Hello,

Our laboratories grow cells in small batches and buy every plate in. We want our own 96-well flat-bottom cell culture plate with a lid: clear, sterile, used once. We need 2,000,000 a year.

It must work in our readers and robots, so the ANSI/SLAS microplate standards fix much of it. The base is 127.76 x 85.48 mm ±0.25, with corner radii of 1.6 to 4.8 mm and a flange 2.41 mm high and at least 1.27 mm wide. Height without lid is 14.35 mm ±0.25. The wells stand in 8 rows of 12 at 9 mm pitch, with A1 centred 14.38 mm from the left edge and 11.24 mm from the back. Sealing films need an upper body of 122.5 to 124.5 by 80.5 to 82.3 mm. Well undersides must clear the bench by 1 mm. Our shelves are 20 mm high.

Each well must take 300 µL and give 25 mm² of flat floor that cells attach to and that we can view from below. Plates spend days at 37 °C in humid air with carbon dioxide. They must breathe without drying out, and no drop may pass from well to well. The outside gets a 70% ethanol wipe.

We spin plates at 300 g with 200 µL a well, standing on the base rim. Robots squeeze the long sides with up to 26 N and place to within 0.5 mm. In a stack of eight, no plate may sit more than 1.5 mm out of line with the one below. The lid must fit one way round only and must not rock when we write on it.

An empty plate with lid should weigh 75 g at most and cost about 0.50 euro before sterilising and packing.

Our factory is a clean-room plastics moulder. Its tools open in one straight line, without side slides, and hold four impressions at most. Nothing is trimmed by hand.

**Design reasoning**

**What the brief asks of the structure**

The standards fix the outside and the well positions. The cups, the air path, the lid and the stacking are open. I work with these loads:

- Stack: 96 x 300 µL weighs 29 g. With 63 g of plastic, a filled plate weighs 92 g, or 0.90 N. The lowest lid of eight carries seven plates, 6.3 N.
- Spin: 63 g of plastic and 19 g of medium at 300 g give 0.082 x 300 x 9.81 = 241 N, carried down to the base rim.
- Grip: 26 N on a long side, low on the flange.
- Writing: I allow 3 N from a pen.

**Design decisions**

1. **Two pieces, with the floors moulded in.** A separate clear bottom sheet could be thinner for the microscope. It would add a third piece and a sealed joint round 96 wells, which works against the 0.50 euro aim. The plate is therefore one moulding and the lid another, with no bought parts.

2. **Clear medical polystyrene for both.** It is clear, stands 37 °C and irradiation, and takes a surface treatment that lets cells attach. Polycarbonate is tougher but dearer, and polypropylene is hazy. The price is that the plate cannot be autoclaved or used with solvents; ethanol is for a wipe only.

3. **Hanging cups, not a solid block.** A solid block would hold about 45 mm² of plastic in each 81 mm² cell of the grid. Over 10.9 mm of depth and 96 wells that is 49 g, more than this whole plate, and it would cool slowly and sink. Each well is instead a cup with 0.8 mm walls and a 0.8 mm floor. The floor is no thicker than the wall that fills it.

4. **Wells 6.96 mm at the mouth and 10.9 mm deep.** With 1° of draft the floor is 6.58 mm across. Inside its 0.15 mm corner radius, 31 mm² is flat. The brim volume is 392 µL, and 300 µL stands about 8.4 mm deep, so some 2.5 mm is left against spilling. The undersides are 2.65 mm above the bench, clear of the lid below, which rises 1.2 mm into the base.

5. **Webs between cups, ribs to the wall.** The spin load has to reach the rim. Webs join neighbouring cups over the cups' full depth, about 1.0 mm thick at the lower end and 1.4 mm near the deck. Ten ribs join the outer cups to the 1.5 mm wall: three on each long side, two on each short side. They also stiffen the wall against grippers. A 30 mm strip of wall hanging from the deck alone, squeezed 12 mm down, would give 26 x 12³ / (3 x 3200 x 8.4) = 0.56 mm, before the deck itself turns.

6. **A sunken field round the rims.** The deck inside the border lies 1 mm low, and each well has its own 0.7 mm rim rising to border level. A spilt drop lies below the mouths. Deck and border are both 1.2 mm thick. A step straight under the field's edge would leave a 0.2 mm neck, so the underside goes down on a 45° ramp set further out.

7. **A loose lid on feet.** A plug or snap lid would shut out the air. A skirt standing on the flange would close the gap too, and take the room grippers use. This lid rests on the border by five corner pads and six small cams, each 1.0 mm tall. Its skirt has about 0.5 mm of play a side, reaches 6.5 mm down and ends 5.4 mm above the flange. The corner pads stand outside the writing area, so a pen there does not tip the lid.

8. **A winding air path and a ring over each well.** Air rises behind the skirt and passes a 0.3 mm slit under a baffle rib that surrounds all the wells. Under a plain cover, condensate could run together and fall into the wrong well. Here 96 rings, 0.5 mm high, hold the drops apart. They hang 0.5 mm above the rims, to keep liquid from wicking across. Each ring is 8.1 mm inside, 0.57 mm outside the well mouth all round, so it stays outside the mouth when the lid is pushed 0.5 mm to one side. Pushed into a corner, 0.7 mm aside, it comes about 0.1 mm over the mouth; less play or wider rings must cure that.

9. **One cut corner as the key.** The well grid looks the same after half a turn. The upper body loses 5.7 mm at the corner by H12, and the lid follows it. A reversed lid meets a square corner with about 3 mm of overlap and cannot seat. The base flange keeps four full corners for the nests.

10. **Stacking on a boss with eight lugs.** The lid's top is a boss 1.2 mm high that enters the base of the next plate. That plate stands on a ledge, with 0.65 mm of bearing width when centred. The lugs leave 0.25 mm a side. Their 0.6 mm lead-ins and a 0.2 mm chamfer in the base take in a plate set down 1.05 mm aside. Inside the lid, a 1.2 mm chamfer backs the boss's foot; without it the neck there would be about 0.3 mm thick, and with it the neck is 1.0 mm.

**Making**

- Both pieces are injection moulded in polished straight-pull tools with 1° of draft on walls and wells and no undercuts. Four impressions need 500,000 shots a year for each piece; at an assumed 20 s a shot that is about 2,800 hours.
- Plate: valve gate in a 0.1 mm deep dimple in the border, clear of the wells and of every locating face. Parting is at the base's lower edge. Ejectors stay off the floors.
- Lid: valve gate at the writing end, filling from the 1.4 mm cover to the 1.2 mm skirt. Parting is at the skirt's edge.
- Valve gates leave nothing to trim.
- Plasma treatment of the floors and irradiation are done outside.

**Assembly**

1. Mould both pieces and cool them flat.
2. Print any marks on the flat border and lid, and treat the wells.
3. Match the cut corners and lower the lid.
4. Seal the pack and irradiate it.

**Check against the brief**

- Base 127.76 x 85.48 mm, corners R1.8, flange 2.41 mm high and 1.7 mm wide at its narrowest: met.
- Height 14.35 mm, well positions and pitch: met.
- Upper body 123.8 x 81.2 mm at the top, 124.2 x 81.6 mm just above the blend at its foot: met.
- Undersides 2.65 mm up, where 1 mm is asked; closed height 16.75 mm, for 20 mm shelves: met.
- 300 µL and 25 mm²: met, with 392 µL and 31 mm².
- View from below: met; nothing lies under the floors.
- Cell attachment: to be tested, at a water contact angle of 20 to 40°.
- Breathing, drying and drops, over days at 37 °C: to be tested, once the rings stay clear of the mouths with the lid in a corner.
- Ethanol wipe and sterility: to be tested.
- Spin at 300 g: not yet met with the lid on; to be tested without it. I estimate about 9 MPa in the webs. With the lid on, the cover sags until its rings touch the rims: simply supported, it would sink about 1.5 mm under its own weight, and the gap is 0.5 mm. Liquid could then wick across, so the cover must be made stiffer, or the laboratories asked whether they can spin without lids. Above 500 g the carrier should support the wells.
- 26 N grip: to be tested. I estimate that a long side gives about 0.3 mm between two ribs at 26 N.
- Placing to 0.5 mm: not yet met over the moulding spread. With the lid 0.5 mm off the other way, 1.0 mm is needed and 1.05 mm is there at nominal sizes, which leaves too little for moulding spread: a base 0.25 mm small takes 0.125 mm a side. Plates lower in the stack that stand aside add to the need. Longer lead-ins or a closer lid are required before release.
- Stack alignment: met. Lid and lug play add to 0.75 mm each way, 1.06 mm across the diagonal, of 1.5 mm allowed. The lowest lid's sag under 6.3 N is to be tested.
- Lid one way round: met.
- Lid steady under a pen: to be tested. The feet surround the writing area, but warp could lift some of them off the border.
- Mass 63 g, of 75 g at most: met.
- Tool limits and no trimming: met.
- 2,000,000 a year: met; even a 40 s shot would take about 5,600 of the year's 8,760 hours for each piece, with a press for each.
- 0.50 euro: not costed. Two pieces, one common plastic, thin cups and straight-pull tools serve it, but plastic, press time, tools and plasma treatment have yet to be priced.

Weak spots that stay open:

- The short sides have no middle rib and give more, so a gripper there needs wide fingers.
- The plate fills from one end, and its warp has not been worked out. The lid's seat depends on it, so this must be done before the tools are cut.
- Slight sinks may show where ribs and webs meet the cups.
- A lid pushed fully aside stands about 0.35 mm outside the base at one end, or 0.2 mm on a long side. Its play or skirt must shrink, unless the laboratories confirm that their readers and robots have the room.

design.py (build123d, millimetres) builds the pieces and their assembly, and ends with product, the parts list, where each made piece names the folder of its shop programs. Its other words: bodies: what moves as one, the first standing still; joints: a tree, each at 0 in the pose drawn; loose: taken away before the rest moves; stops: copies that meet at the end of a range; order: each copy with the way it comes from, and how far; show: about six seconds of the product at work; carries: the load of its use; yearly: how many are made in a year; spec: the ratings, loads, sizes and flows of such a product.

FILE: design.py
"""96-well flat-bottom cell culture plate with lid: two clear polystyrene mouldings."""
from math import atan, degrees, radians, sqrt, tan

from build123d import *


DRAFT = 1  # degrees, on walls and wells
SLOPE = tan(radians(DRAFT))
BLEND = 0.3  # on the frame's upper edges, and at the roots of walls, cups and ribs
# The roots of the low rims and beads, and the lower edges, are sharp

# Base and height: SBS plate
BASE_L, BASE_W, BASE_R = 127.76, 85.48, 1.8  # the corners stay within R1.6 to 4.8 up the drafted flange
FLANGE_H = 2.41
SOCKET_H, SOCKET_R = 1.4, 0.5  # room in the base for the lid below
PLATE_H = 14.35

# Upper body at its top edge: SBS top
BODY_L, BODY_W, BODY_R = 123.8, 81.2, 1.2  # under the lid's bevel
WALL = 1.5  # carries a gripper's squeeze to the ribs and the deck
DECK = 1.2
CORE_R = 0.8  # the body's corners inside
BODY_CUT = 5.7  # keyed corner by well H12

# Wells 96: the grid is centred, so A1 lies 14.38 and 11.24 from the base's edges
COLUMNS, ROWS, PITCH = 12, 8, 9
WELL_D = 6.96  # at the mouth; 34 mm2 of floor, 392 ul to the brim
WELL_DEPTH = 10.9
WELL_WALL = 0.8  # of the cup
RIM = 0.7  # width of the rim above the deck
WELL_R = 0.15  # between floor and wall
FLOOR = WELL_WALL  # no thicker than the wall that it is filled and packed through

# Sunken field that the well rims rise from
FIELD_L, FIELD_W, FIELD_R = 109, 73, 2
FIELD_DEPTH = 1.0
RAMP_OUT, RAMP_R = 1.5, 0.6  # under its edge the deck steps down on a 45 degree ramp, which keeps it even

# Webs from cup to cup, and ten straight ribs from the wall in between two outer cups, all as deep as the cups
CUP_BLEND = 0.55  # at the lower ends of the upright corners of cups, ribs and wall; it leaves webs of 1.0
WEB_BLEND = 0.4  # the same at a web's upper end
WEB_ROOT = 0.2
RIB = 1.1  # at the root, where its blends widen it to 1.7
RIB_XS, RIB_YS = (-4 * PITCH, 0, 4 * PITCH), (-3 * PITCH, 3 * PITCH)

# Both pieces are gated from above at the writing end, clear of the wells and of every locating face
GATE_X = 58
DIMPLE_D, DIMPLE_H = 3.5, 0.1  # keeps the plate's gate mark below its top

# Lid: SBS lid
LID_PLAY = 0.5  # a side, over the upper body
SKIRT = 1.2
MOUTH = 0.5  # lead-in of the skirt
LID_R = 1.2
COVER = 1.4
HAUNCH = 1.2  # chamfer from skirt to cover, behind the bevel
OVERLAP = 6.5  # skirt below the plate's top

# Stacking: the lid's boss goes into the base of the next plate
BEVEL = 0.9  # across
BOSS_H = 1.2
LEDGE_R = 0.1  # outer edge of the ledge that this plate stands on
STACK_PLAY = 0.25  # a side, from the lugs to that base
LUG_LEAD, SOCKET_LEAD = 0.6, 0.2  # across: with the play, they take in a plate set down 1 mm aside
LEAD_RISE = 1.5  # height for each mm across, steep enough for a plate to slide home by its weight
LUG_W, LUG_X, LUG_Y = 0.7, 40.4, 21.5

# Under the cover: condensation rings, baffle rib, spacer cams and corner pads
RING_ID, RING_OD = 8.1, 9.4
RING_H = 0.5
BEAD_DRAFT = 8  # degrees, on rings, baffle, cams and pads
BAFFLE_L, BAFFLE_W, BAFFLE_R = 114.2, 77.3, 1.0  # on its centre line
BAFFLE_T, BAFFLE_SHIFT = 0.8, -2.1
BAFFLE_H = 0.7
CAM_L, CAM_W, CAM_X = 1.4, 1.0, 36
PAD_D, PAD_INSET = 1.4, 0.9  # inside each corner of the upper body
VENT = 0.3  # gas slit that cams and pads leave under the baffle

FLOOR_Z = PLATE_H - WELL_DEPTH - FLOOR
DECK_Z = PLATE_H - FIELD_DEPTH
UNDER_BORDER_Z, UNDER_FIELD_Z = PLATE_H - DECK, DECK_Z - DECK
GRID_L, GRID_W = (COLUMNS - 1) * PITCH, (ROWS - 1) * PITCH
BOSS_L, BOSS_W = BODY_L + 2 * LID_PLAY, BODY_W + 2 * LID_PLAY
SOCKET_L, SOCKET_W = BOSS_L + 2 * STACK_PLAY, BOSS_W + 2 * STACK_PLAY
HEADROOM = BAFFLE_H + VENT
CEILING_Z = OVERLAP + HEADROOM
LID_H = CEILING_Z + COVER
LEDGE_Z = LID_H - BOSS_H
LID_Z = PLATE_H - OVERLAP
UP = (Align.CENTER, Align.CENTER, Align.MIN)
OUTWARD = (Align.MIN, Align.CENTER)


def keyed_outline(grow, radius=0):
    """The upper body's outline with its cut corner, grown on every side."""
    x, y = BODY_L / 2 + grow, BODY_W / 2 + grow
    cut = BODY_CUT + grow * (2 - sqrt(2))
    with BuildSketch() as outline:
        Polygon((-x, -y), (x - cut, -y), (x, cut - y), (x, y), (-x, y), align=None)
        if radius:
            fillet(outline.vertices(), radius)
    return outline.sketch


def well_grid():
    return GridLocations(PITCH, PITCH, COLUMNS, ROWS)


def on_sides(length, width, xs, ys):
    """Places at xs on a rectangle's long sides and at ys on its short ones, each with +x pointing outward."""
    return Locations(*[Pos(x, side * width / 2) * Rot(Z=side * 90) for x in xs for side in (1, -1)],
                     *[Pos(side * length / 2, y) * Rot(Z=90 - side * 90) for y in ys for side in (1, -1)])


def level_face(part, z):
    return part.faces().filter_by(Plane.XY).filter_by_position(Axis.Z, z - 0.01, z + 0.01)[0]


def hanging(sketch, z, depth, taper):
    """A drafted prism that hangs down from the level z."""
    with BuildPart() as prism:
        extrude(sketch, amount=depth, taper=taper)
        mirror(about=Plane.XY.offset(z / 2), mode=Mode.REPLACE)
    return prism.part


def cup_radius(z):
    """A cup's outside at the level z."""
    return WELL_D / 2 + WELL_WALL - (PLATE_H - z) * SLOPE


def inner_pocket():
    """The room between four cups and their webs, from the floors' undersides up to the deck."""
    with BuildPart() as pocket:
        for z, inset, blend in ((FLOOR_Z, 0, CUP_BLEND), (UNDER_FIELD_Z - WEB_ROOT, 0, WEB_BLEND),
                                (UNDER_FIELD_Z, WEB_ROOT, WEB_BLEND - WEB_ROOT)):
            # Drawn smaller by the blend and then offset, which rounds every corner
            with BuildSketch(Plane.XY.offset(z)):
                Rectangle(PITCH, PITCH)
                with GridLocations(PITCH, PITCH, 2, 2):
                    Circle(cup_radius(z) + inset + blend, mode=Mode.SUBTRACT)
                offset(amount=blend)
        loft(ruled=True)
    return pocket.part


def deck_blank():
    """A slab with the deck's underside: level under the border, then a ramp down to the level under the field."""
    with BuildPart() as deck:
        with Locations((0, 0, UNDER_BORDER_Z)):
            Box(BASE_L, BASE_W, 2 * DECK, align=UP)
        with BuildSketch(mode=Mode.PRIVATE) as ramp:
            RectangleRounded(FIELD_L + 2 * RAMP_OUT, FIELD_W + 2 * RAMP_OUT, FIELD_R + RAMP_OUT)
        add(hanging(ramp.sketch, UNDER_BORDER_Z, FIELD_DEPTH, 45))
        fillet(level_face(deck, UNDER_BORDER_Z).inner_wires()[0].edges() + level_face(deck, UNDER_FIELD_Z).edges(), RAMP_R)
    return deck.part


def outer_pockets():
    """The ten rooms between the wall and the outer cups, which leave the ribs standing; blended in every corner."""
    height = PLATE_H - FLOOR_Z
    rib_edge = RIB - 2 * (UNDER_BORDER_Z - FLOOR_Z) * SLOPE
    with BuildPart() as pockets:
        with BuildSketch(Plane.XY.offset(FLOOR_Z)):
            add(keyed_outline(height * SLOPE - WALL - CUP_BLEND, CORE_R - CUP_BLEND))
            Rectangle(GRID_L, GRID_W, mode=Mode.SUBTRACT)
            with well_grid():
                Circle(cup_radius(FLOOR_Z) + CUP_BLEND, mode=Mode.SUBTRACT)
            with on_sides(GRID_L, GRID_W, RIB_XS, RIB_YS):
                Rectangle(2 * PITCH, rib_edge + 2 * CUP_BLEND, align=OUTWARD, mode=Mode.SUBTRACT)
            offset(amount=CUP_BLEND)
        extrude(amount=height, taper=DRAFT)
        add(deck_blank(), mode=Mode.SUBTRACT)
        fillet(pockets.edges(Select.NEW), BLEND)
    return pockets.part


def well_bore():
    """The room in one well, standing on its floor."""
    with BuildPart() as bore:
        Cone(WELL_D / 2 - WELL_DEPTH * SLOPE, WELL_D / 2, WELL_DEPTH, align=UP)
        fillet(level_face(bore, 0).edges(), WELL_R)
    return bore.part


def condensation_ring():
    """One ring, hanging from the ceiling."""
    lean = RING_H * tan(radians(BEAD_DRAFT))
    with BuildPart() as ring:
        with BuildSketch(Plane.XZ):
            Polygon((RING_ID / 2, 0), (RING_ID / 2 + lean, -RING_H),
                    (RING_OD / 2 - lean, -RING_H), (RING_OD / 2, 0), align=None)
        revolve(axis=Axis.Z)
    return ring.part


def baffle_rib():
    """The rib round the rings, hanging from the ceiling."""
    tip = BAFFLE_T - 2 * BAFFLE_H * tan(radians(BEAD_DRAFT))
    with BuildSketch() as frame:
        RectangleRounded(BAFFLE_L, BAFFLE_W, BAFFLE_R)
    with BuildPart() as rib:
        with BuildSketch(Plane.XZ):
            with Locations((BAFFLE_L / 2, 0)):
                Polygon((-BAFFLE_T / 2, 0), (-tip / 2, -BAFFLE_H), (tip / 2, -BAFFLE_H), (BAFFLE_T / 2, 0), align=None)
        sweep(path=frame.wire())
    return rib.part


def stacking_lug():
    """One lug, about the foot of the bevel: a short upright land under a long lead-in."""
    land = BOSS_H - LUG_LEAD * LEAD_RISE
    with BuildPart() as lug:
        with BuildSketch(Plane.XZ):
            Polygon((-BEVEL, 0), (0, 0), (-land * SLOPE, land), (-LUG_LEAD, BOSS_H), (-BEVEL, BOSS_H), align=None)
        extrude(amount=LUG_W / 2, both=True)
    return lug.part


def lid_room():
    """The room in the lid, chamfered so that the neck behind the bevel is nearly as thick as the skirt."""
    with BuildPart() as room:
        with BuildSketch():
            add(keyed_outline(LID_PLAY + OVERLAP * SLOPE))
        extrude(amount=CEILING_Z, taper=DRAFT)
        chamfer(level_face(room, CEILING_Z).edges(), HAUNCH)
        fillet(room.edges() - level_face(room, 0).edges(), BLEND)
    return room.part


def make_plate():
    """Origin: middle of the footprint, on the bench."""
    with BuildPart() as plate:
        # Base flange and upper body
        with BuildSketch():
            RectangleRounded(BASE_L, BASE_W, BASE_R)
        extrude(amount=FLANGE_H, taper=DRAFT)
        with BuildSketch(Plane.XY.offset(FLANGE_H)):
            add(keyed_outline((PLATE_H - FLANGE_H) * SLOPE, BODY_R))
        extrude(amount=PLATE_H - FLANGE_H, taper=DRAFT)
        fillet(level_face(plate, FLANGE_H).edges() + level_face(plate, PLATE_H).edges(), BLEND)

        # Cored out from below
        with BuildSketch():
            RectangleRounded(SOCKET_L, SOCKET_W, SOCKET_R)
        extrude(amount=SOCKET_H, taper=DRAFT, mode=Mode.SUBTRACT)
        foot = level_face(plate, 0)
        chamfer(foot.inner_wires()[0].edges(), SOCKET_LEAD, SOCKET_LEAD * LEAD_RISE, reference=foot)
        fillet(level_face(plate, SOCKET_H).edges(), BLEND)
        with BuildSketch():
            add(keyed_outline(PLATE_H * SLOPE - WALL, CORE_R + FLOOR_Z * SLOPE))
        extrude(amount=FLOOR_Z, taper=DRAFT, mode=Mode.SUBTRACT)

        # Sunken field
        with BuildSketch(mode=Mode.PRIVATE) as field:
            RectangleRounded(FIELD_L, FIELD_W, FIELD_R)
        add(hanging(field.sketch, PLATE_H, FIELD_DEPTH, DRAFT), mode=Mode.SUBTRACT)
        fillet(plate.faces(Select.LAST).sort_by(Axis.Z)[0].edges(), BLEND)

        # Gate dimple in the border
        with Locations((GATE_X, 0, PLATE_H - DIMPLE_H)):
            Cone(DIMPLE_D / 2 - DIMPLE_H, DIMPLE_D / 2, DIMPLE_H, align=UP, mode=Mode.SUBTRACT)

        # Cups, webs and ribs under the deck, and the rims above it
        add(outer_pockets(), mode=Mode.SUBTRACT)
        with GridLocations(PITCH, PITCH, COLUMNS - 1, ROWS - 1):
            add(inner_pocket(), mode=Mode.SUBTRACT)
        with Locations((0, 0, DECK_Z)), well_grid():
            Cone(WELL_D / 2 + RIM + FIELD_DEPTH * SLOPE, WELL_D / 2 + RIM, FIELD_DEPTH, align=UP)

        # Wells
        with Locations((0, 0, PLATE_H - WELL_DEPTH)), well_grid():
            add(well_bore(), mode=Mode.SUBTRACT)
    return plate.part


def make_lid():
    """Origin: middle of the skirt's lower edge."""
    with BuildPart() as lid:
        # Skirt, with the ledge that the next plate stands on
        with BuildSketch():
            add(keyed_outline(LID_PLAY + SKIRT + LEDGE_Z * SLOPE, LID_R))
        extrude(amount=LEDGE_Z, taper=DRAFT)
        fillet(level_face(lid, LEDGE_Z).edges(), LEDGE_R)

        # Stacking boss, and eight lugs on its bevel that guide the next plate in and keep it from sliding
        with BuildSketch(Plane.XY.offset(LEDGE_Z)):
            add(keyed_outline(LID_PLAY))
        extrude(amount=BOSS_H, taper=degrees(atan(BEVEL / BOSS_H)))
        with Locations((0, 0, LEDGE_Z)), on_sides(BOSS_L, BOSS_W, (-LUG_X, LUG_X), (-LUG_Y, LUG_Y)):
            add(stacking_lug())

        # Cored out from below, with a lead-in at the mouth
        add(lid_room(), mode=Mode.SUBTRACT)
        chamfer(level_face(lid, 0).inner_wires()[0].edges(), MOUTH)

        # Baffle rib and its six spacer cams, which rest on the plate's border
        with BuildSketch(mode=Mode.PRIVATE) as cams:
            with GridLocations(2 * CAM_X, BAFFLE_W, 2, 2):
                Rectangle(CAM_L, CAM_W)
            with GridLocations(BAFFLE_L, 0, 2, 1):
                Rectangle(CAM_W, CAM_L)
        with Locations((BAFFLE_SHIFT, 0, CEILING_Z)):
            add(baffle_rib())
            add(hanging(cams.sketch, 0, HEADROOM, BEAD_DRAFT))

        # A pad in each of the five corners, so that the lid lies still under a finger or a pen
        with BuildSketch(mode=Mode.PRIVATE) as pads:
            with Locations(*keyed_outline(-PAD_INSET).vertices()):
                Circle(PAD_D / 2)
        add(hanging(pads.sketch, CEILING_Z, HEADROOM, BEAD_DRAFT))

        # Condensation rings, one above each well
        with Locations((0, 0, CEILING_Z)), well_grid():
            add(condensation_ring())
    return lid.part


if __name__ == "__main__":
    plate, lid = make_plate(), make_lid()
    assembly = Compound(children=[
        Location((0, 0, 0)) * plate,  # Plate-1
        Location((0, 0, LID_Z)) * lid,  # Lid-1
    ])

LIFT = 30  # the skirt is clear of the plate after OVERLAP, and the lid is then free
LID_N, CLOSED_N = 0.2, 0.62  # weights, empty
GRIP_N, GRIP_GIVE = 26, 0.1
SKIRT_GRIP = [0, -(BOSS_W / 2 + SKIRT), LID_Z + LEDGE_Z / 2]
FLANGE_GRIP = [0, -BASE_W / 2, FLANGE_H / 2]

product = {
    "name": "96-well flat-bottom cell culture plate with lid",
    "yearly": 2000000,
    "pieces": {
        "Plate": {"folder": "plate", "material": "PS medical", "finish": "clear"},
        "Lid": {"folder": "lid", "material": "PS medical", "finish": "clear"},
    },
    "bodies": {"plate": ["Plate-1"], "lid": ["Lid-1"]},
    "joints": [{"name": "lift", "type": "slide", "on": "plate", "moves": "lid", "at": [0, 0, PLATE_H],
                "axis": [0, 0, 1], "range": [0, LIFT], "loose": True}],
    "stops": [{"joint": "lift", "at": 0, "between": ["Lid-1", "Plate-1"]}],
    "order": [{"put": ["Plate-1"]}, {"put": ["Lid-1"], "from": [0, 0, 1], "travel": LIFT}],
    "show": [{"move": {"lift": LIFT}, "seconds": 3}, {"move": {"lift": 0}, "seconds": 3}],
    "carries": [{"on": ["Lid-1"], "newtons": 8}],
    "spec": {
        "size": [BASE_L, BASE_W, LID_Z + LID_H],
        "grams": 63,
        "mates": [["Plate-1", "SBS plate"], ["Plate-1", "SBS top"], ["Plate-1", "wells 96"],
                  ["Plate-1", "pitch 9"], ["Lid-1", "SBS lid"]],
        "wetted": ["Plate-1"],
        "meets": ["water", "ethanol"],  # culture medium in the wells, a 70% ethanol wipe outside
        "range_c": [-20, 60],
        # Both are required for release, and are done outside the moulding shop, which has no such steps
        "surface": "well floors treated in oxygen plasma after moulding, to a water contact angle of 20 to 40 degrees",
        "sterile": "irradiated in the sealed peel pack, to a sterility assurance level of 1e-3",
        "loads": [  # a finger on the flange: at a rib, between two ribs, and on a short side
            {"on": "Plate-1", "newtons": GRIP_N, "way": [0, 1, 0], "at": FLANGE_GRIP},
            {"on": "Plate-1", "newtons": GRIP_N, "way": [0, 1, 0], "at": [RIB_XS[-1] / 2, -BASE_W / 2, FLANGE_H / 2]},
            {"on": "Plate-1", "newtons": GRIP_N, "way": [1, 0, 0], "at": [-BASE_L / 2, 0, FLANGE_H / 2]},
            {"on": "Lid-1", "newtons": 3, "way": [0, 0, -1], "at": [GATE_X, 0, LID_Z + LID_H]},  # a pen on the writing field
        ],
        "acts": [  # where "by" is empty, weight alone acts
            {"act": "lift", "mate": "bench", "from": 0, "to": 50, "grip": "Plate-1", "at": FLANGE_GRIP,
             "by": [], "curve": [[0, CLOSED_N], [50, CLOSED_N]], "source": "worked"},
            {"act": "plate lid off", "joint": "lift", "from": 0, "to": LIFT, "grip": "Lid-1", "at": SKIRT_GRIP,
             "hold": "Plate-1", "by": [], "curve": [[0, LID_N], [LIFT, LID_N]], "source": "worked"},
            {"act": "pipette into a well", "mate": "tip 200", "from": 0, "to": WELL_DEPTH, "hold": "Plate-1",
             "at": [-GRID_L / 2, GRID_W / 2, PLATE_H], "by": ["the well's floor, at the end"],
             "curve": [[0, 0], [WELL_DEPTH - 0.1, 0], [WELL_DEPTH, 1]], "source": "estimate: a light touch"},
            {"act": "plate lid on", "joint": "lift", "from": LIFT, "to": 0, "grip": "Lid-1", "at": SKIRT_GRIP,
             "hold": "Plate-1", "by": [], "curve": [[LIFT, -LID_N], [0, -LID_N]], "source": "worked"},
            {"act": "stack the next plate on the lid", "mate": "SBS plate", "from": 0, "to": BOSS_H, "hold": "Plate-1",
             "at": [0, 0, LID_Z + LID_H], "by": [],
             "curve": [[0, -CLOSED_N], [BOSS_H, -CLOSED_N]], "source": "worked"},
            {"act": "plate grip", "mate": "gripper", "from": 0, "to": GRIP_GIVE, "grip": "Plate-1", "at": FLANGE_GRIP,
             "by": ["stiffness of the walls at the middle ribs"], "curve": [[0, 0], [GRIP_GIVE, GRIP_N]], "source": "worked"},
            {"act": "plate in nest", "mate": "SBS nest", "from": 0, "to": FLANGE_H, "grip": "Plate-1", "at": FLANGE_GRIP,
             "by": ["the nest's corner spring"],
             "curve": [[0, -CLOSED_N], [1, 3], [FLANGE_H, 2]], "source": "estimate, within the usual 1 to 25 N"},
        ],
    },
}
